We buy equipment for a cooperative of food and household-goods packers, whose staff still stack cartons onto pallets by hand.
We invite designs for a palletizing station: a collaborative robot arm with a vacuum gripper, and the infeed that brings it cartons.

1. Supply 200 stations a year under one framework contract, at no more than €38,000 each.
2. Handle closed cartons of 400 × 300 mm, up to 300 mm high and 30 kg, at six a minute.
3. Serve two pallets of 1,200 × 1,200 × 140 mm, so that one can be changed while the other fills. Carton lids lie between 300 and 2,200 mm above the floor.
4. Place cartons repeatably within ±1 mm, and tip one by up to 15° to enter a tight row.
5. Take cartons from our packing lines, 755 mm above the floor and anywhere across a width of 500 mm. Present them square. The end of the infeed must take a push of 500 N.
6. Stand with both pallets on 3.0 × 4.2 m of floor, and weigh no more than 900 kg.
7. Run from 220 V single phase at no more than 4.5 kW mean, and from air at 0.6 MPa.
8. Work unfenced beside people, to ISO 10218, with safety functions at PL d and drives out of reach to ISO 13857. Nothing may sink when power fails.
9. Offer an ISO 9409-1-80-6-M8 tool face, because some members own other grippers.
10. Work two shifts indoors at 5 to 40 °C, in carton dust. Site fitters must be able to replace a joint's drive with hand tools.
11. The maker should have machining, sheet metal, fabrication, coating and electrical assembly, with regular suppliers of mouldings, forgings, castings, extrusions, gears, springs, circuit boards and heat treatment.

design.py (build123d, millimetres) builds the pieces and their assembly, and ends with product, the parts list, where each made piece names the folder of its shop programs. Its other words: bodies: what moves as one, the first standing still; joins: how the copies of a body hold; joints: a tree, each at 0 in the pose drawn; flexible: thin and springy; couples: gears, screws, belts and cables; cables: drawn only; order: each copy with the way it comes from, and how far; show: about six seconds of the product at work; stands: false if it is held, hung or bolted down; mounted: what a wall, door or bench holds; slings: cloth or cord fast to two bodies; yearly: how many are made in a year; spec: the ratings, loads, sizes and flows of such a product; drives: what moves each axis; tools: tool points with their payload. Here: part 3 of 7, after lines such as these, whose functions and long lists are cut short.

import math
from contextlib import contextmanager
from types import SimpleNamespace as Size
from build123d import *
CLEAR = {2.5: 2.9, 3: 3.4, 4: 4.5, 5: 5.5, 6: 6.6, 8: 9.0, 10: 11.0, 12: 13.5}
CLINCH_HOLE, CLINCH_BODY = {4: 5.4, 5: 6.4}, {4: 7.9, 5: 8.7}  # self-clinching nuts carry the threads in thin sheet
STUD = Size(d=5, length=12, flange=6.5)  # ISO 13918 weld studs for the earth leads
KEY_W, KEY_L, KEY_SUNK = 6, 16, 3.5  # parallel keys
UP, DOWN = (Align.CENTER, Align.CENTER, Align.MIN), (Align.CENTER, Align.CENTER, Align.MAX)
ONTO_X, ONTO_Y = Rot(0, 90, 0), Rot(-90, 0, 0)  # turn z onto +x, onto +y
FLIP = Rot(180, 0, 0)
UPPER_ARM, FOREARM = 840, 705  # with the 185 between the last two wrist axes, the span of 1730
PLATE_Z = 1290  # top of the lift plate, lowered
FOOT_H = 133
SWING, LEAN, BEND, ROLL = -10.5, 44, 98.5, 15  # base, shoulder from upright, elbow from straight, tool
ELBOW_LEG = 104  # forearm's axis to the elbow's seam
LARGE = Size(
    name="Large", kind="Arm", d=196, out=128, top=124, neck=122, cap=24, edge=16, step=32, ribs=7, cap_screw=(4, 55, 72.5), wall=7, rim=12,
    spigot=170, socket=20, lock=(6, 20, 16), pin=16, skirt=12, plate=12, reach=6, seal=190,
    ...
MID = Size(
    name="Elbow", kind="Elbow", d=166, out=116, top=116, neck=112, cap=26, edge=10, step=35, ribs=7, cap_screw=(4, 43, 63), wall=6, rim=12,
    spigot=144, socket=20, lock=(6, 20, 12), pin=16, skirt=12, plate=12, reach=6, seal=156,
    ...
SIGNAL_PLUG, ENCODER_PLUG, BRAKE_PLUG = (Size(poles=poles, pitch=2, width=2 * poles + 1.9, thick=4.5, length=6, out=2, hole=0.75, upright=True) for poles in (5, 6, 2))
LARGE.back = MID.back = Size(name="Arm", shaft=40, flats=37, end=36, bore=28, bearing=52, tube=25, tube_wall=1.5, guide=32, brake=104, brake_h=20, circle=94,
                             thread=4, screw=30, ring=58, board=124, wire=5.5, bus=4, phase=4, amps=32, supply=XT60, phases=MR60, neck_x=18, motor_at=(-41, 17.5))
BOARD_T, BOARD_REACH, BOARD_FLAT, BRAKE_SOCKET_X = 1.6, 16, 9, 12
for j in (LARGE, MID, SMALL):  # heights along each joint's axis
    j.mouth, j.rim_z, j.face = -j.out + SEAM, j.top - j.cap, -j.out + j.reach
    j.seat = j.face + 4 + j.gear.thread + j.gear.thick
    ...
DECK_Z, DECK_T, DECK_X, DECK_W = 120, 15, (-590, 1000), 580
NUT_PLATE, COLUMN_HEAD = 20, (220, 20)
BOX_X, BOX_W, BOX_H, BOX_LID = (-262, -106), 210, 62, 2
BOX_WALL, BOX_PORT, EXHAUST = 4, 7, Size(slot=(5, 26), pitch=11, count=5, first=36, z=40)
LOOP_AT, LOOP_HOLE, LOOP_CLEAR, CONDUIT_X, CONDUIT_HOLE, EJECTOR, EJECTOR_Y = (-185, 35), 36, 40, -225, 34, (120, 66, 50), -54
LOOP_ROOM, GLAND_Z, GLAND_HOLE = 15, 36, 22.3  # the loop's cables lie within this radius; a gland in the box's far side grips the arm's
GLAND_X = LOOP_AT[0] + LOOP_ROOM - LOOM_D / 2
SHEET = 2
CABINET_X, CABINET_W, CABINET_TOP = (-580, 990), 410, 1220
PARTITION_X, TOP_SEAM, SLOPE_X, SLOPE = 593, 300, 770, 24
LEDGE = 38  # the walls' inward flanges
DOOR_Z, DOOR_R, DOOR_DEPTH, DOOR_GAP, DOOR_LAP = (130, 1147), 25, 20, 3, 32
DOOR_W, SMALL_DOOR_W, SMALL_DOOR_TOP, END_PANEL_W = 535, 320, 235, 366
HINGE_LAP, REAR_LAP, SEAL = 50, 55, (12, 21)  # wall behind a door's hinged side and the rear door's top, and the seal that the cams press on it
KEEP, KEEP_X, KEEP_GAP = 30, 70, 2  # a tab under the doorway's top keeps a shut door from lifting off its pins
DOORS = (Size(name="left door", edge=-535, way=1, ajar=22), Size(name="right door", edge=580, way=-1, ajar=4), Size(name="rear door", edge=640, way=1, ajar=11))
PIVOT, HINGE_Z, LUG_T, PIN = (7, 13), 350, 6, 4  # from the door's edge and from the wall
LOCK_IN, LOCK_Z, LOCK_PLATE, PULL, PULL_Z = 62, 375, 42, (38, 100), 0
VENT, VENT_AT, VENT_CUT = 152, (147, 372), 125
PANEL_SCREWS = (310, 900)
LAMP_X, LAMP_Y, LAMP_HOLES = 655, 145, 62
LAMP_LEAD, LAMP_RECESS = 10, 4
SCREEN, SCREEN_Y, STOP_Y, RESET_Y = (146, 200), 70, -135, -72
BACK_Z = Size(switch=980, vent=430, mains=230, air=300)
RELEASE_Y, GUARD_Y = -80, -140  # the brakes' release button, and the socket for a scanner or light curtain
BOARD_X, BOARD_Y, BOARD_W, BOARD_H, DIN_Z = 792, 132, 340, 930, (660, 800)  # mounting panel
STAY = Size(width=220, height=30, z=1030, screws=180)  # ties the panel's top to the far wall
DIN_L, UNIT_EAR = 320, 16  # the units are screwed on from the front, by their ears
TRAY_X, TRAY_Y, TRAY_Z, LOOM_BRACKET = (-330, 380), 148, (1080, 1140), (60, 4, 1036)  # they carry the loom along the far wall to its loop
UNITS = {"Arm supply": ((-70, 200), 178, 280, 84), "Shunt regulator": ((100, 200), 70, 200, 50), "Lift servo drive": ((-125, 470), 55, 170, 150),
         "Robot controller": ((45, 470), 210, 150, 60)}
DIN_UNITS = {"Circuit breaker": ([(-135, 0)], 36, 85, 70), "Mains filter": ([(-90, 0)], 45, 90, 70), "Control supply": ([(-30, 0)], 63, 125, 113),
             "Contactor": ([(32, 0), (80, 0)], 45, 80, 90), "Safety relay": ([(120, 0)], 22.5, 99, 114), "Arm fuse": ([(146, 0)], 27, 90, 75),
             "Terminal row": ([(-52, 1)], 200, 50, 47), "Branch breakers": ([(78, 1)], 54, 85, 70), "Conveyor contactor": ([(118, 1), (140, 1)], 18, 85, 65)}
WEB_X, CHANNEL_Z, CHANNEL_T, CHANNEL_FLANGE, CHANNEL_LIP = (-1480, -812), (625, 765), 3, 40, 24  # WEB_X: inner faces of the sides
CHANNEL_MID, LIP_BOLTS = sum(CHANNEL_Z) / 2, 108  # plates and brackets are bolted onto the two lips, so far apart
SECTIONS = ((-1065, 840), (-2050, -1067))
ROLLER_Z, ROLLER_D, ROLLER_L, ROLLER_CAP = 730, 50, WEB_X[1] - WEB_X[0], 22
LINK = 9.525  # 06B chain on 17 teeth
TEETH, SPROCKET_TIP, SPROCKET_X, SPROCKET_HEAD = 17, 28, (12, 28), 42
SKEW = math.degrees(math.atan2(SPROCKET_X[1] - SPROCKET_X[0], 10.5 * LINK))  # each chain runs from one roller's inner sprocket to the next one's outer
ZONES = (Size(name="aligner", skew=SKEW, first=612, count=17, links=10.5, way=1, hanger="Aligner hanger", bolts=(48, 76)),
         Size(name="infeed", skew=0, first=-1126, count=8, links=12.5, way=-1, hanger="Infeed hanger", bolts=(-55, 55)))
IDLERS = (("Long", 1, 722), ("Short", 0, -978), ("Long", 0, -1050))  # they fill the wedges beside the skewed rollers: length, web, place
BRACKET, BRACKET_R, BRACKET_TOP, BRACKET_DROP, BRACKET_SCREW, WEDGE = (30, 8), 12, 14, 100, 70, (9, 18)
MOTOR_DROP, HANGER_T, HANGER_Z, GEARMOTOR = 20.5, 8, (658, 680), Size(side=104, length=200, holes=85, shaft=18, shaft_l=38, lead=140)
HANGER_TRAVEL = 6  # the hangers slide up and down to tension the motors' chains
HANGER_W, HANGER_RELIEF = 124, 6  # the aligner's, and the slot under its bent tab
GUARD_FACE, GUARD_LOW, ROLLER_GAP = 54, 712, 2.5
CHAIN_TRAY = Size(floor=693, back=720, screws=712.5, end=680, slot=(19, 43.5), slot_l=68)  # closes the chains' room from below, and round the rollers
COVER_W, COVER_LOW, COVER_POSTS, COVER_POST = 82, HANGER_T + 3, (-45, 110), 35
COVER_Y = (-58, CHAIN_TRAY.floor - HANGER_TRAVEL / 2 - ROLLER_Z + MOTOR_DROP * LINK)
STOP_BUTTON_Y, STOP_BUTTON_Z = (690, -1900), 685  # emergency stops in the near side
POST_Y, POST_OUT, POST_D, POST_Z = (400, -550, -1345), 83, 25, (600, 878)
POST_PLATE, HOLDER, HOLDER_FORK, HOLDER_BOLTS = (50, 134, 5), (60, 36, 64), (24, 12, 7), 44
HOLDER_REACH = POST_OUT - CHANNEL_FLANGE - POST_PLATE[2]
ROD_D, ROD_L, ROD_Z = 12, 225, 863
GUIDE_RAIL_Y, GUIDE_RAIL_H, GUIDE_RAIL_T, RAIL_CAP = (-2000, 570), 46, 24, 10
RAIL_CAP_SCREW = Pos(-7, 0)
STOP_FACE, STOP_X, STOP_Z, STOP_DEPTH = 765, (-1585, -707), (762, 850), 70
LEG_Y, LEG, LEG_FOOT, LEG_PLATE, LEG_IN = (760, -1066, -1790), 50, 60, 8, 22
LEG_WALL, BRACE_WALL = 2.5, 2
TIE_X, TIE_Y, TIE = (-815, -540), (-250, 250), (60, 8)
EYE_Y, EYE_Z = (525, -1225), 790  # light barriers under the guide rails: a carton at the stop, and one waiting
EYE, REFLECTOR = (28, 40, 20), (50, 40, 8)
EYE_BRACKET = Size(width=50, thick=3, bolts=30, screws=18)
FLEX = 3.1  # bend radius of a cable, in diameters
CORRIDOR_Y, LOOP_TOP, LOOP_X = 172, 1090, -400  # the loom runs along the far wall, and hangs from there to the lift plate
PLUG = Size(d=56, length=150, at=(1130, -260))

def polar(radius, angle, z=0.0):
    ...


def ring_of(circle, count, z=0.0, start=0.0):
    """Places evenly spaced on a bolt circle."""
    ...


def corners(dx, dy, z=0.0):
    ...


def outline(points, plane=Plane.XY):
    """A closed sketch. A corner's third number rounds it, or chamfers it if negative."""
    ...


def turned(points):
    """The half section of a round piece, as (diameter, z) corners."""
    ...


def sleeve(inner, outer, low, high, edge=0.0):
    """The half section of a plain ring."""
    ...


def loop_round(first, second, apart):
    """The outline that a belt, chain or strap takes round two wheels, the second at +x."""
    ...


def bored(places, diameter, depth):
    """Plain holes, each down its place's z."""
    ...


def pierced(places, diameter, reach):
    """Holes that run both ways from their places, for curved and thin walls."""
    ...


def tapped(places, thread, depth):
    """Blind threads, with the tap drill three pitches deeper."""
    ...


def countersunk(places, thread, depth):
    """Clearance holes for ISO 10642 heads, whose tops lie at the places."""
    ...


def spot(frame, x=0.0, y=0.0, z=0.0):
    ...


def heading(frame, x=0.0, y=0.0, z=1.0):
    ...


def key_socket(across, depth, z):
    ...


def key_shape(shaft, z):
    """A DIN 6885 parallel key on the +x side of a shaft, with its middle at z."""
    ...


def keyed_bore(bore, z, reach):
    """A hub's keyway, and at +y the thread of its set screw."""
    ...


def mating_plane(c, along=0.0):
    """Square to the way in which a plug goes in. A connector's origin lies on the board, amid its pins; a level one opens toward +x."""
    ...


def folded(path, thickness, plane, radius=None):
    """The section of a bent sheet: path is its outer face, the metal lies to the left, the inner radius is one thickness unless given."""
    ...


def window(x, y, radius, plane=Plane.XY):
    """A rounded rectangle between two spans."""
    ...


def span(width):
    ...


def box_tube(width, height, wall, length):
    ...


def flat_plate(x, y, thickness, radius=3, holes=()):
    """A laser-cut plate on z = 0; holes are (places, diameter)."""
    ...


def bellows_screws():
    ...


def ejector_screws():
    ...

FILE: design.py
def box_hollow():
    """The room in the box's extrusion, with a screw port in each corner."""
    side, low, high, port = BOX_W / 2 - BOX_WALL, BOX_WALL, BOX_H - BOX_WALL, BOX_PORT
    half = [(side - port, low), (side - port, low + port), (side, low + port), (side, high - port), (side - port, high - port), (side - port, high)]
    return half + [(-y, z) for y, z in reversed(half)]


def box_ends():
    return [Pos(BOX_X[0], 0, BOX_H / 2) * Rot(0, -90, 0) * Rot(0, 0, -90), Pos(BOX_X[1], 0, BOX_H / 2) * ONTO_X * Rot(0, 0, 90)]


def box_lid_holes():
    return corners(BOX_W - 11, BOX_H - 11)


def box_gland():
    return Pos(GLAND_X, BOX_W / 2, GLAND_Z) * ONTO_Y


def make_junction_box():
    with BuildPart() as box:
        extrude(outline([(-BOX_W / 2, 0), (BOX_W / 2, 0), (BOX_W / 2, BOX_H), (-BOX_W / 2, BOX_H)], Plane.YZ.offset(BOX_X[0])), BOX_X[1] - BOX_X[0], dir=(1, 0, 0))
        extrude(outline(box_hollow(), Plane.YZ.offset(BOX_X[0])), BOX_X[1] - BOX_X[0], dir=(1, 0, 0), mode=Mode.SUBTRACT)
        tapped([end * hole for end in box_ends() for hole in box_lid_holes()], 4, 10)
        pierced([Pos(LOOP_AT)], LOOP_CLEAR, BOX_WALL)
        pierced(ejector_screws(), CLEAR[5], BOX_WALL)
        pierced([Pos(CONDUIT_X, BOX_W / 2, BOX_H / 2) * ONTO_Y], CONDUIT_HOLE, BOX_WALL)
        pierced([box_gland()], GLAND_HOLE, BOX_WALL)
    return box.part


def make_box_lid():
    return flat_plate(span(BOX_W), span(BOX_H), BOX_LID, 1, [(box_lid_holes(), CLEAR[4])])


def make_box_back():
    """With slots for the ejectors' spent air."""
    with BuildPart() as back:
        add(make_box_lid())
        with BuildSketch():
            with Locations(*[(side * (EXHAUST.first + k * EXHAUST.pitch), EXHAUST.z - BOX_H / 2) for side in (-1, 1) for k in range(EXHAUST.count)]):
                SlotOverall(*EXHAUST.slot[::-1], rotation=90)
        extrude(amount=BOX_LID, mode=Mode.SUBTRACT)
    return back.part


def make_ejector():
    length, width, height = EJECTOR
    with BuildPart() as ejector:
        Box(length, width, height - 8, align=UP)
        with Locations(*corners(36, 32)):  # suction and blow-off valves
            Box(24, 24, height, align=UP)
        bored([hole * FLIP for hole in corners(80, 36)], 5, 10)
    return ejector.part


# ---------------------------------------------------------------- cabinet; its sheets are drawn in the station's coordinates


def cabinet_screws():
    return [Pos(x, side * (CABINET_W / 2 - 24)) for side, xs in ((-1, (-440, -130, 330, 520, 800)), (1, (-440, -130, 330, 520))) for x in xs]


def wall_plane(side):
    return Plane((0, side * CABINET_W / 2, 0), x_dir=(1, 0, 0), z_dir=(0, -1, 0))


def lift_wall(side):
    """A side wall of the lift's bay, folded in at the top and the bottom."""
    half, start = CABINET_W / 2, CABINET_X[0] + SHEET
    path = [(side * y, z) for y, z in ((half - LEDGE, DECK_Z), (half, DECK_Z), (half, CABINET_TOP - SHEET), (half - LEDGE, CABINET_TOP - SHEET))][::side]
    with BuildPart() as wall:
        extrude(folded(path, SHEET, Plane.YZ.offset(start)), PARTITION_X - start, dir=(1, 0, 0))
        pierced([Pos(0, 0, DECK_Z) * hole for hole in cabinet_screws() if hole.position.Y * side > 0], CLEAR[6] + 1.4, SHEET + 1)
    return wall.part


def doorway(width):
    """The opening behind a door: x from the door's hinged edge, y from its middle."""
    half = (DOOR_Z[1] - DOOR_Z[0]) / 2
    return (HINGE_LAP, width - DOOR_LAP), (DOOR_LAP - half, half - (DOOR_LAP if width == DOOR_W else REAR_LAP))


def cut_doorway(door, width):
    across, up = doorway(width)
    extrude(window(sorted(door.edge + door.way * x for x in across), [sum(DOOR_Z) / 2 + y for y in up], 10, wall_plane(-1)), SHEET, both=True, mode=Mode.SUBTRACT)


def make_near_wall():
    with BuildPart() as wall:
        add(lift_wall(-1))
        for door in DOORS[:2]:
            cut_doorway(door, DOOR_W)
    return wall.part


def make_far_wall():
    return lift_wall(1)


def slope_z(x):
    return CABINET_TOP - (x - SLOPE_X) * math.tan(math.radians(SLOPE))


def rear_wall(side):
    start, end, half = PARTITION_X + SHEET, CABINET_X[1] - SHEET, CABINET_W / 2
    knee = SLOPE_X - SHEET * math.tan(math.radians(SLOPE / 2))
    low = CABINET_TOP - SHEET - (end - knee) * math.tan(math.radians(SLOPE))
    with BuildPart() as wall:
        extrude(folded([(side * (half - LEDGE), DECK_Z), (side * half, DECK_Z), (side * half, DECK_Z + 10)][::side], SHEET, Plane.YZ.offset(start)), end - start, dir=(1, 0, 0))
        extrude(outline([(start, DECK_Z + 10), (end, DECK_Z + 10), (end, low, 2 * SHEET), (knee, CABINET_TOP - SHEET, 2 * SHEET), (start, CABINET_TOP - SHEET)], wall_plane(side)),
                SHEET, dir=(0, -side, 0))
        pierced([Pos(0, 0, DECK_Z) * hole for hole in cabinet_screws() if hole.position.Y * side > 0], CLEAR[6] + 1.4, SHEET + 1)
    return wall.part


def make_near_rear_wall():
    with BuildPart() as wall:
        add(rear_wall(-1))
        cut_doorway(DOORS[2], SMALL_DOOR_W)
    return wall.part


def make_far_rear_wall():
    return rear_wall(1)


def cross_wall():
    """Flat on z = 0, with y up from the deck."""
    half, height = CABINET_W / 2, CABINET_TOP - DECK_Z
    return outline([(-half, 0, 3), (half, 0, 3), (half, height, 5), (-half, height, 5)])


def end_panel_holes():
    return [Pos(0, sum(DOOR_Z) / 2 - DECK_Z) * hole for hole in corners(*PANEL_SCREWS)]


def make_end_wall():
    with BuildPart() as wall:
        extrude(cross_wall(), SHEET)
        extrude(window(span(PANEL_SCREWS[0] - 44), (DOOR_Z[0] + DOOR_LAP - DECK_Z, DOOR_Z[1] - DOOR_LAP - DECK_Z), 10), SHEET, mode=Mode.SUBTRACT)
        pierced(end_panel_holes(), CLINCH_HOLE[5], SHEET)
    return wall.part


def make_partition():
    with BuildPart() as wall:
        extrude(cross_wall(), SHEET)
        extrude(window(span(300), (120, CABINET_TOP - DECK_Z - 60), 30), SHEET, mode=Mode.SUBTRACT)  # cables and air pass here
    return wall.part


def make_lift_top():
    with BuildPart() as top:
        add(flat_plate((CABINET_X[0] + SHEET, TOP_SEAM - 0.5), span(CABINET_W - 12), SHEET, 1, [(bellows_screws(), CLINCH_HOLE[4])]))
        extrude(window((-225, 125), span(COLUMN_HEAD[0] + 16), 10), SHEET, mode=Mode.SUBTRACT)
    return top.part


def make_middle_top():
    return flat_plate((TOP_SEAM + 0.5, PARTITION_X), span(CABINET_W - 12), SHEET, 1)


def make_cable_tray():
    wall, (low, high) = CABINET_W / 2 - SHEET, TRAY_Z
    with BuildPart() as tray:
        extrude(folded([(TRAY_Y, high), (TRAY_Y, low), (wall, low), (wall, low + 30)], SHEET, Plane.YZ.offset(TRAY_X[0])), TRAY_X[1] - TRAY_X[0], dir=(1, 0, 0))
    return tray.part


def make_loom_bracket():
    wall, (width, thickness, z) = CABINET_W / 2 - SHEET, LOOM_BRACKET
    with BuildPart() as bracket:
        extrude(folded([(wall, z - 40), (wall, z + thickness), (LOOP_AT[1] - width / 2, z + thickness)], thickness, Plane.YZ.offset(LOOP_X)), width / 2, both=True)
        pierced([Pos(LOOP_X, LOOP_AT[1], z)], LOOP_HOLE, 2 * thickness)
        pierced([Pos(LOOP_X + dx, LOOP_AT[1] + LOOP_HOLE, z) for dx in span(width / 2)], 6, 2 * thickness)  # for the ties that take the loop's pull
    return bracket.part


def on_slope(y):
    middle = (SLOPE_X + CABINET_X[1]) / 2
    return Pos(middle, y, slope_z(middle)) * Rot(0, SLOPE, 0)


def on_back(y, z):
    return Pos(CABINET_X[1], y, z) * Location(Plane((0, 0, 0), x_dir=(0, 1, 0), z_dir=(1, 0, 0)))


def lamp_places():
    return [Pos(LAMP_X, side * LAMP_Y, CABINET_TOP) for side in (-1, 1)]


def button_places():
    return [on_slope(STOP_Y), on_slope(RESET_Y), on_back(0, BACK_Z.switch), on_back(-60, BACK_Z.mains), on_back(60, BACK_Z.air),
            on_back(RELEASE_Y, BACK_Z.switch), on_back(GUARD_Y, BACK_Z.switch)]


def make_console():
    """Rear top, slope and back in one sheet."""
    path = [(CABINET_X[1], DECK_Z), (CABINET_X[1], slope_z(CABINET_X[1])), (SLOPE_X, CABINET_TOP), (PARTITION_X + SHEET, CABINET_TOP)]
    with BuildPart() as console:
        extrude(folded(path, SHEET, Plane.XZ), CABINET_W / 2, both=True)
        pierced(lamp_places(), LAMP_LEAD, SHEET + 1)
        pierced([lamp * hole for lamp in lamp_places() for hole in ring_of(LAMP_HOLES, 4, 0, 45)], CLEAR[4], SHEET + 1)
        pierced(button_places(), 22.3, SHEET + 1)
        extrude(on_slope(SCREEN_Y) * window(span(SCREEN[0] - 8), span(SCREEN[1] - 8), 1), SHEET + 1, both=True, mode=Mode.SUBTRACT)
        extrude(on_back(0, BACK_Z.vent) * window(span(VENT_CUT), span(VENT_CUT), 1), SHEET + 1, both=True, mode=Mode.SUBTRACT)
    return console.part


def door_corners(width, clipped=False):
    """A door seen from outside: x from its hinged edge, y from its middle."""
    half = (DOOR_Z[1] - DOOR_Z[0]) / 2
    top = [(width, half - (width - SMALL_DOOR_TOP) * math.tan(math.radians(SLOPE))), (SMALL_DOOR_TOP, half)] if clipped else [(width, half)]
    return [(0, -half), (width, -half), *top, (0, half)]


def door_face(width, clipped=False):
    return outline([(*corner, DOOR_R) for corner in door_corners(width, clipped)])


def lock_places_on(width):
    return [Pos(width - LOCK_IN, y) for y in ((LOCK_Z, -LOCK_Z) if width == DOOR_W else (0,))]


def door_skin(width, clipped=False):
    """Its outer face is z = 0."""
    with BuildPart() as skin:
        extrude(door_face(width, clipped), -SHEET)
        with BuildSketch():
            with Locations(*lock_places_on(width)):
                Circle(11.15)
            for place in lock_places_on(width):
                with Locations(place * Pos(-12.1, 0), place * Pos(12.1, 0)):  # flats that keep the lock from turning
                    Rectangle(4, 20, mode=Mode.SUBTRACT)
        extrude(amount=-SHEET, mode=Mode.SUBTRACT)
    return skin.part


def make_door_skin():
    with BuildPart() as skin:
        add(door_skin(DOOR_W))
        extrude(Pos(DOOR_W - LOCK_IN, PULL_Z) * window(span(PULL[0] - 6), span(PULL[1] - 6), 1), -SHEET, mode=Mode.SUBTRACT)
    return skin.part


def make_rear_door_skin():
    with BuildPart() as skin:
        add(door_skin(SMALL_DOOR_W, True))
        extrude(Pos(VENT_AT) * window(span(VENT_CUT), span(VENT_CUT), 1), -SHEET, mode=Mode.SUBTRACT)
    return skin.part


def make_end_panel_skin():
    with BuildPart() as skin:
        extrude(door_face(END_PANEL_W), -SHEET)
        pierced([Pos(END_PANEL_W / 2, 0) * hole for hole in corners(*PANEL_SCREWS)], 6, SHEET)
    return skin.part


def make_door_rim(width, clipped=False, depth=DOOR_DEPTH - DOOR_GAP):
    """A strip bent round the skin's edge, its ends meeting in the hinged side."""
    with BuildPart() as rim:
        with BuildSketch(Plane.XY.offset(-SHEET)):
            add(door_face(width, clipped))
            offset(amount=-SHEET, mode=Mode.SUBTRACT)
            Rectangle(4 * SHEET, 0.5, mode=Mode.SUBTRACT)
        extrude(amount=SHEET - depth)
    return rim.part


def make_door_seal(width):
    """Runs round the doorway on the skin's inside; its hollow isn't drawn"""
    (x0, x1), (y0, y1) = doorway(width)
    with BuildPart() as seal:
        for out, mode in ((1 + SEAL[0], Mode.ADD), (1, Mode.SUBTRACT)):
            extrude(window((x0 - out, x1 + out), (y0 - out, y1 + out), 10 + out, Plane.XY.offset(-SHEET)), -SEAL[1], mode=mode)
        fillet(seal.edges().group_by(Axis.Z)[0], 4)
    return seal.part


def make_door_keep():
    return flat_plate((KEEP_X, KEEP_X + KEEP), (0, KEEP), LUG_T)


def make_wall_lug():
    """Swan-necked, so that the door's rim swings past; its pin is at the origin, the wall at +y."""
    with BuildPart() as lug:
        extrude(outline([(-4.5, -4.5, 4.4), (29, -4.5, 4), (29, PIVOT[1]), (15, PIVOT[1]), (15, 4.5, 1), (-4.5, 4.5, 4.4)]), LUG_T)
        pierced([Pos()], PIN, LUG_T)
    return lug.part


def make_door_lug():
    skin = PIVOT[1] + SHEET - DOOR_DEPTH
    with BuildPart() as lug:
        extrude(outline([(-4.5, skin), (22, skin), (22, 4.5, 3), (-4.5, 4.5, 4.4)]), LUG_T / 2, both=True)
        pierced([Pos()], PIN + 0.3, LUG_T)
    return lug.part


def barrel(length):
    """The M22 x 1.5 neck of a panel fitting."""
    Cylinder(11, length, align=DOWN)


def make_panel_nut():
    with BuildPart() as nut:
        with BuildSketch():
            RegularPolygon(13.5, 6, major_radius=False)
            Circle(11, mode=Mode.SUBTRACT)
        extrude(amount=5)
    return nut.part


def make_lock_housing():
    with BuildPart() as housing:
        extrude(window(span(LOCK_PLATE), span(LOCK_PLATE), 3), 6)
        barrel(DOOR_DEPTH + SHEET)
        with Locations((-12, 0, 0), (12, 0, 0)):
            Box(4, 20, 30, align=DOWN, mode=Mode.SUBTRACT)
        bored([Pos(0, 0, 6)], 14.1, 40)
        bored([Pos(0, 0, 6)], 20.1, 4)
    return housing.part


def make_lock_plug():
    back = -DOOR_DEPTH - SHEET - 0.5
    with BuildPart() as plug:
        revolve(turned([(0, back), (14, back), (14, 2), (20, 2), (20, 7, -0.6), (0, 7)]), Axis.Z)
        with Locations((0, 0, back)):
            Box(8, 8, 3.8, align=DOWN)
        with Locations((0, 0, 7)):
            Box(2, 10, 8, mode=Mode.SUBTRACT)  # keyway
        bored([Pos(0, 0, back - 3.8) * FLIP], 5, 10)
    return plug.part


def make_lock_cam():
    with BuildPart() as cam:
        extrude(window((-9.5, 9.5), (-44, 9.5), 4), 4)
        Box(8.05, 8.05, 10, mode=Mode.SUBTRACT)
    return cam.part


def clip_barbs(width, height):
    """Sprung catches that hold a fitting behind the sheet."""
    for side in (-1, 1):
        extrude(outline([(side * (width / 2 - 0.5), -SHEET), (side * (width / 2 + 0.6), -SHEET), (side * (width / 2 - 0.5), -SHEET - 6)], Plane.XZ), height / 4, both=True)


def make_door_pull():
    wide, high = PULL[0] - 6.3, PULL[1] - 6.3
    with BuildPart() as pull:
        extrude(window(span(PULL[0]), span(PULL[1]), 2), 2)
        extrude(window(span(wide), span(high), 1.2), -15)
        extrude(window(span(wide - 3), span(high - 3), 1, Plane.XY.offset(2)), -15.5, mode=Mode.SUBTRACT)
        clip_barbs(wide, high)
    return pull.part


def make_vent(fan):
    """Louvred filter grille, with a fan behind it or without."""
    cut = VENT_CUT - 0.3
    with BuildPart() as vent:
        extrude(window(span(VENT), span(VENT), 2), 9)
        extrude(window(span(cut), span(cut), 1.2), -48 if fan else -14)
        for k in range(11):
            y = (k - 5) * 12
            extrude(outline([(y - 5, 9), (y + 3.5, 9), (y + 7, 1), (y - 1.5, 1)], Plane.YZ), VENT / 2 - 7, both=True, mode=Mode.SUBTRACT)
        extrude(window(span(cut - 4), span(cut - 4), 1, Plane.XY.offset(1.5)), -12 if fan else -20, mode=Mode.SUBTRACT)
        if fan:
            revolve(sleeve(50, 116, -48, -10), Axis.Z, mode=Mode.SUBTRACT)
            with Locations((0, 0, -30)):
                with PolarLocations(41, 7):
                    Box(36, 24, 1.5, rotation=(35, 0, 0))
        clip_barbs(cut, cut)
    return vent.part


def make_panel_screw():
    with BuildPart() as screw:
        revolve(turned([(0, -DOOR_DEPTH - 8), (5, -DOOR_DEPTH - 8), (5, 0), (30, 0), (30, 3, 1.5), (18, 3), (18, 8, 1), (0, 8)]), Axis.Z)
        with Locations((0, 0, 8)):
            Box(2.5, 20, 6, mode=Mode.SUBTRACT)
    return screw.part


def make_button_screw(thread, length):
    with BuildPart() as screw:
        revolve(turned([(0, -length), (thread, -length, -0.1 * thread), (thread, 0), (1.9 * thread, 0), (1.9 * thread, 0.1 * thread), (1.5 * thread, 0.36 * thread),
                        (0.8 * thread, 0.55 * thread), (0, 0.55 * thread)]), Axis.Z)
        key_socket(0.6 * thread, 0.3 * thread, 0.55 * thread)
    return screw.part

def make_lamp_body():
    """Signal lamp on a folding foot."""
    with BuildPart() as body:
        revolve(turned([(0, 0), (80, 0), (80, 7), (44, 11), (28, 24), (28, 40), (0, 40)]), Axis.Z)
        with Locations(Pos(0, 0, 45) * Rot(0, 0, -20) * ONTO_Y):
            Cylinder(25, 30)
            Cylinder(7, 38)
        revolve(turned([(0, 60), (27, 60), (27, 86), (0, 86)]), Axis.Z)
        bored([place * FLIP for place in ring_of(LAMP_HOLES, 4, 0, 45)], 4, 6.5)
        bored([FLIP], 2 * LAMP_LEAD, LAMP_RECESS)
    return body.part


def make_lamp_stalk():
    with BuildPart() as stalk:
        revolve(turned([(0, 86), (24, 86), (24, 98), (0, 98)]), Axis.Z)
    return stalk.part


def make_lamp_head():
    with BuildPart() as head:
        revolve(turned([(0, 98), (36, 98), (48, 130, 20), (48, 158), (0, 158)]), Axis.Z)
    return head.part


def make_lamp_lens():
    with BuildPart() as lens:
        revolve(turned([(44, 158), (50, 158), (50, 241, 7), (0, 241), (0, 238), (44, 238, 4)]), Axis.Z)
    return lens.part


def make_touch_screen():
    wide, high = SCREEN[0] - 8.3, SCREEN[1] - 8.3
    with BuildPart() as screen:
        extrude(window(span(SCREEN[0]), span(SCREEN[1]), 4), 6)
        extrude(window(span(wide), span(high), 1.2), -30)
        extrude(window(span(SCREEN[0] - 50), span(SCREEN[1] - 40), 1, Plane.XY.offset(6)), -1, mode=Mode.SUBTRACT)
        clip_barbs(wide, high)
    return screen.part


def make_operator(head):
    """A 22 mm panel fitting with its contact block; head: corners of its outer half section."""
    with BuildPart() as operator:
        revolve(turned([(0, 0), *head, (0, head[-1][1])]), Axis.Z)
        barrel(16)
        Box(14, 14, 48, align=DOWN)
    return operator.part


def make_gland(bore):
    with BuildPart() as gland:
        revolve(turned([(0, 0), (28, 0), (28, 6), (24, 6), (24, 24, 4), (0, 24)]), Axis.Z)
        barrel(10)
        pierced([Pos()], bore, 30)
    return gland.part


# ---------------------------------------------------------------- electrics


def panel_feet():
    return [Pos(BOARD_X + dx, BOARD_Y - 28) for dx in (-120, 0, 120)]


def unit_holes(width, height):
    return [Pos(x, y) for x in (span(width - 30) if width > 100 else (0,)) for y in span(height + UNIT_EAR)]


def din_holes():
    return [Pos(x, 0) for x in span(DIN_L - 20)]


def panel_holes():
    return [Pos(at) * hole for at, width, height, _ in UNITS.values() for hole in unit_holes(width, height)] + [Pos(0, y) * hole for y in DIN_Z for hole in din_holes()]


def stay_holes(z=0.0):
    return [Pos(x, STAY.z - DECK_Z, z) for x in span(STAY.screws)]


def make_panel_stay():
    """In the panel's frame; its two legs are welded to the wall behind."""
    half, wall = STAY.width / 2, BOARD_Y + SHEET - CABINET_W / 2
    with BuildPart() as stay:
        extrude(folded([(half, wall), (half, -SHEET), (-half, -SHEET), (-half, wall)], SHEET, Plane.XZ.offset(DECK_Z - STAY.z)), STAY.height / 2, both=True)
        pierced(stay_holes(-SHEET), CLINCH_HOLE[5], SHEET + 1)
    return stay.part


def make_mounting_panel():
    """Its front is z = 0, with y up from the deck."""
    half = BOARD_W / 2
    with BuildPart() as panel:
        extrude(folded([(half, -30), (half, 0), (-half, 0), (-half, -30)], SHEET, Plane.XZ.offset(-12)), BOARD_H - 12, dir=(0, 1, 0))
        extrude(folded([(12, -SHEET), (0, -SHEET), (0, 45)][::-1], SHEET, Plane.YZ), half - 2 * SHEET - 4, both=True)
        pierced(panel_holes(), CLINCH_HOLE[4], SHEET + 1)
        pierced(stay_holes(), CLEAR[6], SHEET + 1)
        pierced([Pos(foot.position.X - BOARD_X, 0, BOARD_Y - foot.position.Y) * ONTO_Y for foot in panel_feet()], CLEAR[6], SHEET + 1)
    return panel.part


def make_mounting_rail():
    """Top-hat rail 35 x 7.5, EN 60715."""
    half = [(13.5, 0), (13.5, 6.5), (17.5, 6.5), (17.5, 7.5), (12.5, 7.5), (12.5, 1)]
    with BuildPart() as rail:
        extrude(outline(half + [(-y, z) for y, z in reversed(half)], Plane.YZ), DIN_L / 2, both=True)
        pierced(din_holes(), CLEAR[4], 2)
    return rail.part


def make_unit(name):
    _, width, height, depth = UNITS[name]
    with BuildPart() as unit:
        add(flat_plate(span(width), span(height + 2 * UNIT_EAR), SHEET, 3, [(unit_holes(width, height), CLEAR[4])]))
        extrude(window(span(width), span(height), 3), depth)
        with Locations(*[(0, (k - 2) * height / 10, depth) for k in range(5)]):  # cooling slots
            Box(0.6 * width, height / 30, 4, mode=Mode.SUBTRACT)
    return unit.part


def make_din_unit(name):
    _, width, height, depth = DIN_UNITS[name]
    half = [(17.55, 7.5), (17.55, 6.5), (16.9, 6.5), (17.55, 4.5), (height / 2, 4.5), (height / 2, 0.75 * depth), (height / 4, 0.75 * depth), (height / 4, depth)]
    with BuildPart() as unit:
        extrude(outline(half + [(-y, z) for y, z in reversed(half)], Plane.YZ), width / 2, both=True)
    return unit.part


# ---------------------------------------------------------------- conveyor; a side's web has its inner face on x = 0, its flanges point along +x


def roller_ys(zone):
    """Where a zone's rollers meet the far web, from the motor's end on."""
    return [zone.first - k * zone.links * LINK / math.cos(math.radians(zone.skew)) for k in range(zone.count)][::zone.way]


def crossings(inward):
    """Where the driven rollers' axes lie, so far inside the far web."""
    return [y + inward * math.tan(math.radians(zone.skew)) for zone in ZONES for y in roller_ys(zone)]


def slack(zone):
    """What a skewed axle lacks at each end; a wedge washer makes it up."""
    return ROLLER_L / 2 * (1 / math.cos(math.radians(zone.skew)) - 1)


def roller_frame(zone, y):
    """At the axle's far end, with z along it and x up."""
    return Pos(0, y, ROLLER_Z) * Rot(0, 0, -zone.skew) * Rot(0, -90, 0) * Pos(0, 0, slack(zone))


def motor_frame(zone):
    return roller_frame(zone, roller_ys(zone)[0]) * Pos(-MOTOR_DROP * LINK, 0, 0) * Rot(0, 0, -90)


def guard_holes(section):
    low, high = section[0] + 22, min(section[1], STOP_FACE) - 22
    count = round((high - low) / 850)
    return [Pos(20, low + k * (high - low) / count, CHANNEL_Z[1]) for k in range(count + 1)]


def stop_bolts():
    return [Pos(21, STOP_FACE + dy, CHANNEL_Z[1]) for dy in (22, 52)]


def leg_bolts():
    return [Pos(LEG_IN, y + dy, CHANNEL_Z[0]) for y in LEG_Y for dy in (-38, 38)]


def on_lips(y):
    """Midway between a side's lips, with y up and z outward."""
    return Pos(CHANNEL_FLANGE, y, CHANNEL_MID) * Location(Plane.YZ)


def post_plate_bolts():
    return [Pos(0, up) for up in span(LIP_BOLTS)]


def holder_screws():
    return [Pos(0, up) for up in span(HOLDER_BOLTS)]


def eye_bracket_bolts():
    return [Pos(aside, LIP_BOLTS / 2) for aside in span(EYE_BRACKET.bolts)]


def eye_screws():
    return [Pos(aside, 0) * FLIP for aside in span(EYE_BRACKET.screws)]


def hanger_bolts(zone):
    return [Pos(0, roller_ys(zone)[0] + dy, z) * Rot(0, -90, 0) for dy in zone.bolts for z in HANGER_Z]


def tray_screws(zone, x=0.0):
    """Midway between two rollers."""
    ys = roller_ys(zone)
    return [Pos(x, (ys[k] + ys[k + 1]) / 2, CHAIN_TRAY.screws) * ONTO_X for k in range(0, zone.count - 1, (zone.count - 2) // 3)]


def stop_buttons():
    return [Pos(CHANNEL_T, y, STOP_BUTTON_Z) * ONTO_X for y in STOP_BUTTON_Y]


def side_channel(section, far):
    """The near one is drawn as the far one, and mirrored."""
    low, high = CHANNEL_Z
    axles = [(y, ROLLER_Z) for y in crossings(-CHANNEL_T / 2 if far else ROLLER_L + CHANNEL_T / 2)]
    axles += [(y, ROLLER_Z - drop) for _, web, y in IDLERS if web == far for drop in (0, BRACKET_SCREW)]
    with BuildPart() as channel:
        extrude(folded([(CHANNEL_FLANGE, high - CHANNEL_LIP), (CHANNEL_FLANGE, high), (0, high), (0, low), (CHANNEL_FLANGE, low), (CHANNEL_FLANGE, low + CHANNEL_LIP)],
                       CHANNEL_T, Plane.XZ.offset(-section[0])), section[1] - section[0], dir=(0, 1, 0))
        pierced([Pos(0, y, z) * ONTO_X for y, z in axles] + leg_bolts() + stop_bolts(), CLEAR[8], CHANNEL_T + 1)
        pierced([on_lips(y) * bolt for ys, bolts in ((POST_Y, post_plate_bolts()), (EYE_Y, eye_bracket_bolts())) for y in ys for bolt in bolts], CLEAR[6], CHANNEL_T + 1)
        pierced(guard_holes(section), CLINCH_HOLE[5], CHANNEL_T + 1)
        if far:
            with BuildSketch(Plane.YZ):
                with Locations(*[(bolt.position.Y, bolt.position.Z) for zone in ZONES for bolt in hanger_bolts(zone)]):
                    SlotCenterToCenter(HANGER_TRAVEL, CLEAR[8], rotation=90)
            extrude(amount=CHANNEL_T, mode=Mode.SUBTRACT)
            pierced([hole for zone in ZONES for hole in tray_screws(zone)], CLEAR[5], CHANNEL_T + 1)
        else:
            pierced(stop_buttons(), 22.3, CHANNEL_T + 1)
            mirror(about=Plane.YZ, mode=Mode.REPLACE)
    return channel.part


def make_far_channel(section):
    return side_channel(SECTIONS[section], True)


def make_near_channel(section):
    return side_channel(SECTIONS[section], False)


def make_chain_guard(section):
    start, end = SECTIONS[section][0], min(SECTIONS[section][1], STOP_FACE - 2)
    with BuildPart() as guard:
        extrude(folded([(CHANNEL_FLANGE - 5, CHANNEL_Z[1] + SHEET), (-GUARD_FACE, CHANNEL_Z[1] + SHEET), (-GUARD_FACE, GUARD_LOW)], SHEET, Plane.XZ.offset(-start)), end - start, dir=(0, 1, 0))
        with BuildSketch(Plane.YZ.offset(-GUARD_FACE)):
            with Locations(*[(y, ROLLER_Z - 20) for y in crossings(GUARD_FACE - SHEET / 2) + [y for _, far, y in IDLERS if far]]):
                SlotCenterToCenter(40, ROLLER_D + 2 * ROLLER_GAP, rotation=90)
        extrude(amount=SHEET, mode=Mode.SUBTRACT)
        pierced(guard_holes(SECTIONS[section]), CLEAR[5], SHEET + 1)
        pierced([Pos(21 - GUARD_FACE, SECTIONS[0][0] - 1 + side * 23, CHANNEL_Z[1]) for side in (-1, 1)], CLEAR[5], SHEET + 1)  # spare, at the joint
    return guard.part


def make_chain_tray(section):
    """Its front rises inside the guard's skirt to the rollers' axes, and a tab shuts each end. The motor's chain passes through its floor, into the drive's cover."""
    t, zone, front = CHAIN_TRAY, ZONES[section], SHEET + 0.5 - GUARD_FACE
    start, end, tab = SECTIONS[section][0], min(SECTIONS[section][1], t.end), CHANNEL_Z[1] - 3
    drive = spot(motor_frame(zone), 0, 0, SPROCKET_X[1])[1]
    with BuildPart() as tray:
        extrude(folded([(front, ROLLER_Z), (front, t.floor), (0, t.floor), (0, t.back)], SHEET, Plane.XZ.offset(-start - 6)), end - start - 12, dir=(0, 1, 0))
        for path in ([(start, tab), (start, t.floor), (start + 6, t.floor)], [(end - 6, t.floor), (end, t.floor), (end, tab)]):
            extrude(folded(path, SHEET, Plane.YZ.offset(front / 2)), -front / 2 - 2 * SHEET - 1, both=True)
        with BuildSketch(Plane.YZ.offset(front)):
            with Locations(*[(y, ROLLER_Z) for y in crossings(-front - SHEET / 2)]):
                Circle(ROLLER_D / 2 + ROLLER_GAP)
        extrude(amount=SHEET, mode=Mode.SUBTRACT)
        extrude(window((-t.slot[1], -t.slot[0]), [drive + y for y in span(t.slot_l)], 2, Plane.XY.offset(t.floor)), SHEET, mode=Mode.SUBTRACT)
        pierced(tray_screws(zone), CLINCH_HOLE[5], SHEET + 1)
    return tray.part


def sprocket_sketch(z):
    with BuildSketch(Plane.XY.offset(z)) as sprocket:
        Circle(SPROCKET_TIP)
        with PolarLocations(SPROCKET_TIP - 1.6, TEETH):
            Circle(3.6, mode=Mode.SUBTRACT)
    return sprocket.sketch


def make_roller_shell(length=ROLLER_L, driven=True):
    """Along z from the axle's far end; the bearing at that end is its end wall."""
    start, end = SPROCKET_HEAD if driven else 5, length - 5 - ROLLER_CAP
    with BuildPart() as shell:
        revolve(turned([(15.1, start), (ROLLER_D, start), (ROLLER_D, end), (ROLLER_D - 3, end), (ROLLER_D - 3, start + 12), (15.1, start + 12)]), Axis.Z)
        if driven:
            revolve(sleeve(15.1, 36, 5, start), Axis.Z)
            for x in SPROCKET_X:
                extrude(sprocket_sketch(x), 2.6, both=True)
            pierced([Pos()], 15.1, start)
    return shell.part


def make_roller_cap(length=ROLLER_L):
    """The plastic bearing housing in the tube's other end."""
    end = length - 5 - ROLLER_CAP
    with BuildPart() as cap:
        revolve(turned([(15.1, end - 10), (ROLLER_D - 3, end - 10), (ROLLER_D - 3, end), (ROLLER_D, end), (ROLLER_D, length - 5, 2), (15.1, length - 5)]), Axis.Z)
    return cap.part


def make_roller_axle(length=ROLLER_L):
    with BuildPart() as axle:
        revolve(turned([(0, 0), (19, 0), (19, 4.95), (15, 4.95), (15, length - 4.95), (19, length - 4.95), (19, length), (0, length)]), Axis.Z)
        bored([FLIP, Pos(0, 0, length)], 8, 16)
    return axle.part


def make_wedge_washer():
    thick = slack(ZONES[0])
    with BuildPart() as washer:
        revolve(sleeve(*WEDGE, 0, 2 * thick), Axis.Z)
        split(bisect_by=Plane(Pos(0, 0, thick) * Rot(SKEW, 0, 0)), keep=Keep.BOTTOM)
    return washer.part


def make_idler_bracket(length):
    """A stirrup round a short roller, whose axle lies along z from 0; x is up."""
    width, thick = BRACKET
    with BuildPart() as bracket:
        extrude(folded([(BRACKET_TOP, length + thick), (-BRACKET_DROP, length + thick), (-BRACKET_DROP, -thick), (BRACKET_TOP, -thick)], thick, Plane.XZ, BRACKET_R), width / 2, both=True)
        pierced([Pos()], CLEAR[8], 2 * length)
        pierced([Pos(-BRACKET_SCREW, 0)], 8, 2 * length)
    return bracket.part


def make_chain(links):
    """An endless roller chain between two sprockets, drawn as a band with its side plates."""
    with BuildPart() as chain:
        extrude(loop_round(SPROCKET_TIP + 2, SPROCKET_TIP + 2, links * LINK), 5.5, both=True)
        extrude(loop_round(SPROCKET_TIP, SPROCKET_TIP, links * LINK), 2.85, both=True, mode=Mode.SUBTRACT)
        extrude(loop_round(SPROCKET_TIP - 6.2, SPROCKET_TIP - 6.2, links * LINK), 5.5, both=True, mode=Mode.SUBTRACT)
    return chain.part


def make_motor_hanger(zone):
    """The motor's shaft is at the origin, and y is up. For skewed rollers, a tab is bent to lie on the web."""
    half, top = HANGER_W / 2, COVER_Y[1]
    shoulder = CHANNEL_Z[0] - HANGER_TRAVEL / 2 - motor_frame(zone).position.Z
    low = shoulder + HANGER_RELIEF
    with BuildPart() as hanger:
        if zone.skew:
            knee = -slack(zone) / math.tan(math.radians(zone.skew))
            extrude(window(span(HANGER_W), (-half, shoulder), 8), HANGER_T)
            extrude(window((knee + 6, half), (0, top), 3), HANGER_T)
            tip = polar(zone.bolts[1] + 14 + knee, 180 - zone.skew)
            extrude(folded([(knee + tip[0], tip[1]), (knee, 0), (0, 0)], HANGER_T, Plane.XZ.offset(-low)), top - low, dir=(0, 1, 0))
        else:
            extrude(window(span(140), (-half, top), 8), HANGER_T)
        pierced([Pos()], 30, HANGER_T)
        countersunk(gearmotor_screws(), 8, HANGER_T)
        pierced([motor_frame(zone).inverse() * bolt for bolt in hanger_bolts(zone)], 8, 2 * HANGER_T)
        pierced(cover_posts(), 5, HANGER_T)
    return hanger.part


def gearmotor_screws():
    """Their heads are sunk in the hanger, under the cover's edges."""
    return corners(GEARMOTOR.holes, GEARMOTOR.holes, HANGER_T - 0.2)


def cover_posts(z=0.0):
    return [Pos(0, y, z) for y in COVER_POSTS]


def make_drive_cover():
    """Keeps fingers from a motor's sprocket and chain; drawn where it stands before the hanger."""
    half, (low, high), face = COVER_W / 2, COVER_Y, HANGER_T + COVER_POST + SHEET
    with BuildPart() as cover:
        extrude(folded([(half, COVER_LOW), (half, face), (-half, face), (-half, COVER_LOW)], SHEET, Plane.XZ.offset(-low - 6)), high - low - 6, dir=(0, 1, 0))
        extrude(folded([(low + 6, face), (low, face), (low, COVER_LOW)], SHEET, Plane.YZ), half - 2 * SHEET - 1, both=True)
        pierced(cover_posts(face), CLEAR[5], SHEET + 1)
    return cover.part


def make_gearmotor_case():
    g = GEARMOTOR
    with BuildPart() as case:
        extrude(window(span(g.side), span(g.side), 8), -70)
        Cylinder(g.side / 2 - 2, g.length, align=DOWN)
        bored(corners(g.holes, g.holes), 8, 14)
        revolve(turned([(0, 0), (g.shaft + 0.1, 0), (g.shaft + 0.1, -15), (50.1, -15), (50.1, -40), (0, -40)]), Axis.Z, mode=Mode.SUBTRACT)
    return case.part


def make_gearmotor_shaft():
    with BuildPart() as shaft:
        revolve(turned([(0, GEARMOTOR.shaft_l), (GEARMOTOR.shaft, GEARMOTOR.shaft_l, -1), (GEARMOTOR.shaft, -15.03), (50, -15.03), (50, -39.97), (0, -39.97)]), Axis.Z)
        extrude(key_shape(GEARMOTOR.shaft, SPROCKET_X[1]), KEY_W, mode=Mode.SUBTRACT)
    return shaft.part


def make_drive_sprocket():
    with BuildPart() as sprocket:
        extrude(sprocket_sketch(0), 2.6, both=True)
        Cylinder(18, 14, align=UP)
        pierced([Pos()], GEARMOTOR.shaft, 20)
        keyed_bore(GEARMOTOR.shaft, 9, 19)
    return sprocket.part


def make_post_plate():
    width, height, thick = POST_PLATE
    return flat_plate(span(width), span(height), thick, 4, [(post_plate_bolts(), CLEAR[6]), (holder_screws(), CLEAR[8])])


def make_post_holder():
    """Its foot seats on its plate at x = 0; two arms reach out round the post."""
    length, width, height = HOLDER
    with BuildPart() as holder:
        Box(length, width, height, align=(Align.MIN, Align.CENTER, Align.CENTER))
        extrude(window((HOLDER_FORK[1], length + 20), span(HOLDER_FORK[0]), HOLDER_FORK[2], Plane.XZ), width, both=True, mode=Mode.SUBTRACT)
        pierced([Pos(HOLDER_REACH, 0)], POST_D + 0.2, height)
        tapped([Pos(0, 0, z) * Rot(0, -90, 0) for z in span(HOLDER_BOLTS)], 8, 17)
        bored([Pos(length, 0, z) * ONTO_X for z in span(HOLDER_BOLTS)], 8, length - HOLDER_REACH - 5)
    return holder.part


def make_post():
    length = POST_Z[1] - POST_Z[0]
    with BuildPart() as post:
        Cylinder(POST_D / 2, length, align=UP)
        pierced([Pos(0, 0, ROD_Z - POST_Z[0]) * ONTO_X], ROD_D + 0.2, POST_D)
        bored([Pos(0, 0, length)], 8, POST_Z[1] - ROD_Z)
    return post.part


def make_rod():
    with BuildPart() as rod:
        Cylinder(ROD_D / 2, ROD_L, align=UP)
        tapped([FLIP], 5, 13)
    return rod.part


def make_star_knob():
    stud = POST_Z[1] - ROD_Z - ROD_D / 2 + 1
    with BuildPart() as knob:
        with BuildSketch(Plane.XY.offset(24)):
            Circle(28)
            with PolarLocations(29, 5):
                Circle(12, mode=Mode.SUBTRACT)
        extrude(amount=12)
        revolve(turned([(0, -stud), (8, -stud), (8, 0), (22, 0), (24, 20), (32, 24), (32, 36), (20, 38), (0, 38)]), Axis.Z)
    return knob.part


def rail_backing_section():
    """Its back is x = 0, toward the post; the tee in front takes the wear strip."""
    half = [(0, 11), (-8, 11), (-8, 7), (-11, 7), (-11, 12), (-14, 12)]
    return half + [(x, -z) for x, z in reversed(half)]


def wear_strip_section():
    high, front = GUIDE_RAIL_H / 2, -GUIDE_RAIL_T
    half = [(-14.2, 12.2), (-10.8, 12.2), (-10.8, 7.2), (-8.2, 7.2), (-8.2, high - 2), (-10, high), (front + 5, high), (front + 2, high - 2), (front + 0.5, high - 7), (front, high - 14)]
    return half + [(x, -z) for x, z in reversed(half)]


def strip_screws():
    """One only, at the stop's end: the strip slides on its tee as it warms."""
    return [Pos(-GUIDE_RAIL_T + 0.2, (GUIDE_RAIL_Y[1] - GUIDE_RAIL_Y[0]) / 2 - 45, 0) * Rot(0, -90, 0)]


def rod_screws():
    return [Pos(-13.9, y - sum(GUIDE_RAIL_Y) / 2, 0) * Rot(0, -90, 0) for y in POST_Y]


def rail_end():
    return Pos(0, (GUIDE_RAIL_Y[1] - GUIDE_RAIL_Y[0]) / 2) * Rot(-90, 0, 0)


def make_rail_backing():
    with BuildPart() as backing:
        extrude(outline(rail_backing_section(), Plane.XZ), (GUIDE_RAIL_Y[1] - GUIDE_RAIL_Y[0]) / 2, both=True)
        countersunk(rod_screws(), 5, 15)
        bored(strip_screws(), 5, GUIDE_RAIL_T)
        tapped([rail_end() * RAIL_CAP_SCREW], 5, 12)
    return backing.part


def make_rail_cap():
    return flat_plate((-GUIDE_RAIL_T, 0), span(GUIDE_RAIL_H), RAIL_CAP, 6, [([RAIL_CAP_SCREW], CLEAR[5])])


def make_wear_strip():
    with BuildPart() as strip:
        extrude(outline(wear_strip_section(), Plane.XZ), (GUIDE_RAIL_Y[1] - GUIDE_RAIL_Y[0]) / 2, both=True)
        countersunk(strip_screws(), 5, 12)
    return strip.part


def stop_bolt_places():
    return [Pos(web + way * bolt.position.X, bolt.position.Y) for web, way in zip(WEB_X, (-1, 1)) for bolt in stop_bolts()]


def make_end_stop():
    low, high = STOP_Z
    with BuildPart() as stop:
        extrude(folded([(STOP_FACE + STOP_DEPTH, high), (STOP_FACE, high), (STOP_FACE, low)], CHANNEL_T, Plane.YZ.offset(STOP_X[0])), STOP_X[1] - STOP_X[0], dir=(1, 0, 0))
        for across in ((WEB_X[0] - CHANNEL_FLANGE - 4, WEB_X[0] + 10), (WEB_X[1] - GUARD_FACE - 4, WEB_X[1] + CHANNEL_FLANGE + 4)):  # it clears the sides
            extrude(window(across, (low - 10, CHANNEL_Z[1] + 16), 3, Plane.XZ.offset(-STOP_FACE)), CHANNEL_T + 1, both=True, mode=Mode.SUBTRACT)
        pierced([Pos(0, 0, high) * place for place in stop_bolt_places()], CLEAR[8], CHANNEL_T + 1)
    return stop.part


def make_eye_bracket():
    b, beam = EYE_BRACKET, Pos(0, EYE_Z - CHANNEL_MID)
    heights = (CHANNEL_Z[1] - CHANNEL_LIP - CHANNEL_MID, EYE_Z + REFLECTOR[1] / 2 - CHANNEL_MID)
    return flat_plate(span(b.width), heights, b.thick, 3, [(eye_bracket_bolts(), CLEAR[6]), ([beam * hole for hole in eye_screws()], CLEAR[3])])


def make_photo_eye():
    with BuildPart() as eye:
        Box(*EYE, align=UP)
        Cylinder(6, EYE[2] + 2, align=UP)
        bored(eye_screws(), 3, 6.5)
    return eye.part


def make_reflector():
    """Its prisms lie behind a sunk window"""
    width, height, thick = REFLECTOR
    with BuildPart() as reflector:
        extrude(window(span(width), span(height), 3), thick)
        extrude(window(span(width - 4), span(height - 4), 1, Plane.XY.offset(thick)), -0.5, mode=Mode.SUBTRACT)
        bored(eye_screws(), 3, 6.5)
    return reflector.part


def leg_x():
    return (WEB_X[0] - LEG_IN, WEB_X[1] + LEG_IN)


def make_leg():
    return box_tube(LEG, LEG, LEG_WALL, CHANNEL_Z[0] - LEG_FOOT - 2 * LEG_PLATE)


def make_leg_brace(length):
    return box_tube(LEG - 10, LEG - 10, BRACE_WALL, length - LEG)


def make_leg_head():
    return flat_plate(span(LEG + 10), span(104), LEG_PLATE, 4, [([Pos(0, dy) for dy in (-38, 38)], 8)])


def make_leg_sole():
    return flat_plate(span(LEG + 10), span(LEG + 10), LEG_PLATE, 4, [([Pos()], 12)])


def make_tie():
    with BuildPart() as tie:
        add(flat_plate(TIE_X, span(TIE[0]), TIE[1]))
        countersunk([Pos(TIE_X[1] - 20, 0, TIE[1] - 0.2)], 8, TIE[1])
    return tie.part


def make_mains_plug():
    with BuildPart() as plug:
        revolve(turned([(0, 0), (26, 0), (PLUG.d, 40), (PLUG.d, PLUG.length - 40), (PLUG.d - 4, PLUG.length - 40), (PLUG.d - 4, PLUG.length), (0, PLUG.length)]), Axis.Z)
        bored([Pos(0, 0, PLUG.length)], PLUG.d - 9, 36)
        with Locations(*ring_of(25, 3, PLUG.length - 36)):
            Cylinder(3, 34, align=UP)
    return plug.part


def harness_rows(b):
    """Plus, minus and bus lie side by side between two joints."""
    return (-1.06 * b.wire, 0.02 * b.wire, 1.02 * b.wire)


def board_sockets(b):
    """A drive board's sockets, for the leads from the tube, those toward the neck, and the joint's own. A level one leaves its leads room for their bend."""
    edge, corner = (math.sqrt((b.board / 2 + 2.6) ** 2 - x ** 2) - 4 * FLEX for x in (0, BRAKE_SOCKET_X))
    tube = math.ceil(FLEX * b.wire + b.supply.out + b.supply.length)

    def socket(piece, kind, x, y, turn):
        return Size(piece=piece, kind=kind, at=(x, y), turn=turn, place=Pos(x, y, BOARD_T) * Rot(0, 0, turn))

    return {"tube supply": socket(f"{b.name} supply", b.supply, 0, tube, -90), "tube bus": socket("Signal", SIGNAL_PLUG, -2 * FLEX * b.bus, -0.9 * b.wire, 0),
            "neck supply": socket(f"{b.name} supply", b.supply, b.neck_x, -b.wire / 2, 0), "neck bus": socket("Signal", SIGNAL_PLUG, b.board / 2 - 2 * FLEX * b.bus - 1, 14, 0),
            "motor": socket(f"{b.name} motor", b.phases, *b.motor_at, 180), "brake": socket("Brake", BRAKE_PLUG, BRAKE_SOCKET_X, -corner, -90),
            "motor encoder": socket("Encoder", ENCODER_PLUG, 1 - BOARD_REACH, edge, -90), "output encoder": socket("Encoder", ENCODER_PLUG, 1 - BOARD_REACH, -edge, -90)}


def plug_end(j, name, pole=None):
    """Where a lead leaves the back of its plug, in the joint's frame."""
    socket = board_sockets(j.back)[name]
    c = socket.kind
    return spot(Pos(0, 0, j.board) * socket.place * Location(mating_plane(c, c.length + c.out)), 0 if pole is None else (pole - (c.poles - 1) / 2) * c.pitch)


# ---------------------------------------------------------------- where each copy lies, and how it gets there

PLACES, BODIES, JOINS, JOINTS, COUPLES, DRIVES, CABLES, ORDER = {}, {"frame": []}, [], [], [], [], [], []
BENCH = [ORDER]  # the steps of the group that is being built


def put(piece, place, body):
    """One more copy of a piece; gives the copy's name."""
    PLACES.setdefault(piece, []).append(place)
    copy = f"{piece}-{len(PLACES[piece])}"
    BODIES.setdefault(body, []).append(copy)
    return copy


def step(copies, way, travel):
    BENCH[-1].append({"put": copies, "from": way, "travel": travel} if BENCH[-1] else {"put": copies})


def fit(piece, place, body, way=(0, 0, 1), travel=60):
    """A copy that comes straight to its place, from a direction of its own."""
    copy = put(piece, place, body)
    step([copy], heading(place, *way), travel)
    return copy


def fit_all(piece, frame, places, body, way=(0, 0, 1), travel=60):
    """Several copies; those that come from one side go in in one step."""
    copies, sides = [], {}
    for place in places:
        copies.append(put(piece, frame * place, body))
        sides.setdefault(tuple(round(v, 5) + 0.0 for v in heading(frame * place, *way)), []).append(copies[-1])
    for side, some in sides.items():
        step(some, list(side), travel)
    return copies


def fit_unit(parts, place, way=(0, 0, 1), travel=60):
    """The parts of one bought unit, as (piece, body), in one step."""
    copies = [put(piece, place, body) for piece, body in parts]
    step(copies, heading(place, *way), travel)
    return copies


def lay(piece, place, body, how):
    """A band, strap, belt or chain that is laid round its place."""
    copy = put(piece, place, body)
    BENCH[-1].append({"put": [copy], "in_place": how})
    return copy


def screws(thread, length, frame, places, body, kind="Cap screw"):
    return fit_all(f"{kind} M{thread}x{length}", frame, places, body, travel=length + (40 if kind == "Countersunk screw" else 2))


def tucked_screws(thread, length, frame, places, body, *onward, kind="Cap screw"):
    """Screws in a close place; onward: the straight moves, in the frame, by which each would leave once it is out of its hole."""
    for place in places:
        moves = [[(length + 1) * v for v in heading(frame * place)]] + [[Vector(move).length * v for v in heading(frame, *move)] for move in onward]
        BENCH[-1].append({"put": [put(f"{kind} M{thread}x{length}", frame * place, body)], "path": moves})


def fit_keyed(piece, place, body, bore, screw_z, way):
    """A wheel on a shaft's end, with its key and set screw."""
    fit("Parallel key", place * Pos(bore / 2, 0), body, (1, 0, 0), 10)
    wheel = fit(piece, place, body, way)
    fit("Set screw M6x8", place * Pos(0, bore / 2 + 8, screw_z) * ONTO_Y, body, travel=45)
    return wheel


def join(how, first, *others):
    JOINS.extend([first, other, how] for other in others)


@contextmanager
def group(name, way, travel):
    """What is fitted inside is built aside, and then goes in as one."""
    BENCH.append([])
    yield
    steps = BENCH.pop()
    first = not BENCH[-1]
    BENCH[-1].append({"group": name, "steps": steps})
    BENCH[-1].append({"put": ["@" + name]} if first else {"put": ["@" + name], "from": list(way), "travel": travel})


def fit_with_nuts(piece, place, thread, holes, way=(0, 0, 1), travel=60):
    """A sheet whose clinch nuts are pressed in before it is fitted; each hole's z points to the nut's side."""
    with group(piece.lower(), heading(place, *way), travel):
        sheet = fit(piece, place, "frame")
        join("press", sheet, *fit_all(f"Clinch nut M{thread}", Location(), holes, "frame", travel=8))
    return sheet


def fit_earth_stud(piece, place, body="frame"):
    """A weld stud, kept bare of paint, and the nut that holds an earth lead's ring on it."""
    join("weld", piece, fit("Earth stud", place, body, travel=15))
    fit(f"Nut M{STUD.d}", place * Pos(0, 0, 1), body, travel=15)


def hinge(name, on, moves, frame, **more):
    JOINTS.append({"name": name, "type": "hinge", "on": on, "moves": moves, "at": spot(frame), "axis": heading(frame), **more})


def via(body, frame, point, way):
    """A point on a cable's way, with the direction in which the cable passes it."""
    return [body, spot(frame, *point), heading(frame, *way)]


def cable(diameter, finish, *points):
    CABLES.append({"d": diameter, "finish": finish, "through": list(points)})


def copies(name, shape):
    return [place * shape for place in PLACES[name]]


# ---------------------------------------------------------------- the arm

J1_OUT = Pos(0, 0, PLATE_Z + FOOT_H + LARGE.out)  # each joint has a frame for its housing and one for its output
J1 = J1_OUT * Rot(0, 0, SWING - 90)
J2_OUT = J1 * Pos(LARGE.neck + LARGE.out, 0, 0) * ONTO_X
J2 = J2_OUT * Rot(0, 0, 180 + LEAN)
J3 = J2 * Pos(UPPER_ARM, 0, 0) * Rot(0, 0, 180)
J3_OUT = J3 * Rot(0, 0, BEND - 180)
ELBOW = J3_OUT * Pos(0, 0, -MID.out - ELBOW_LEG)
J4 = ELBOW * Pos(FOREARM, 0, 0) * Rot(0, 180, 0)
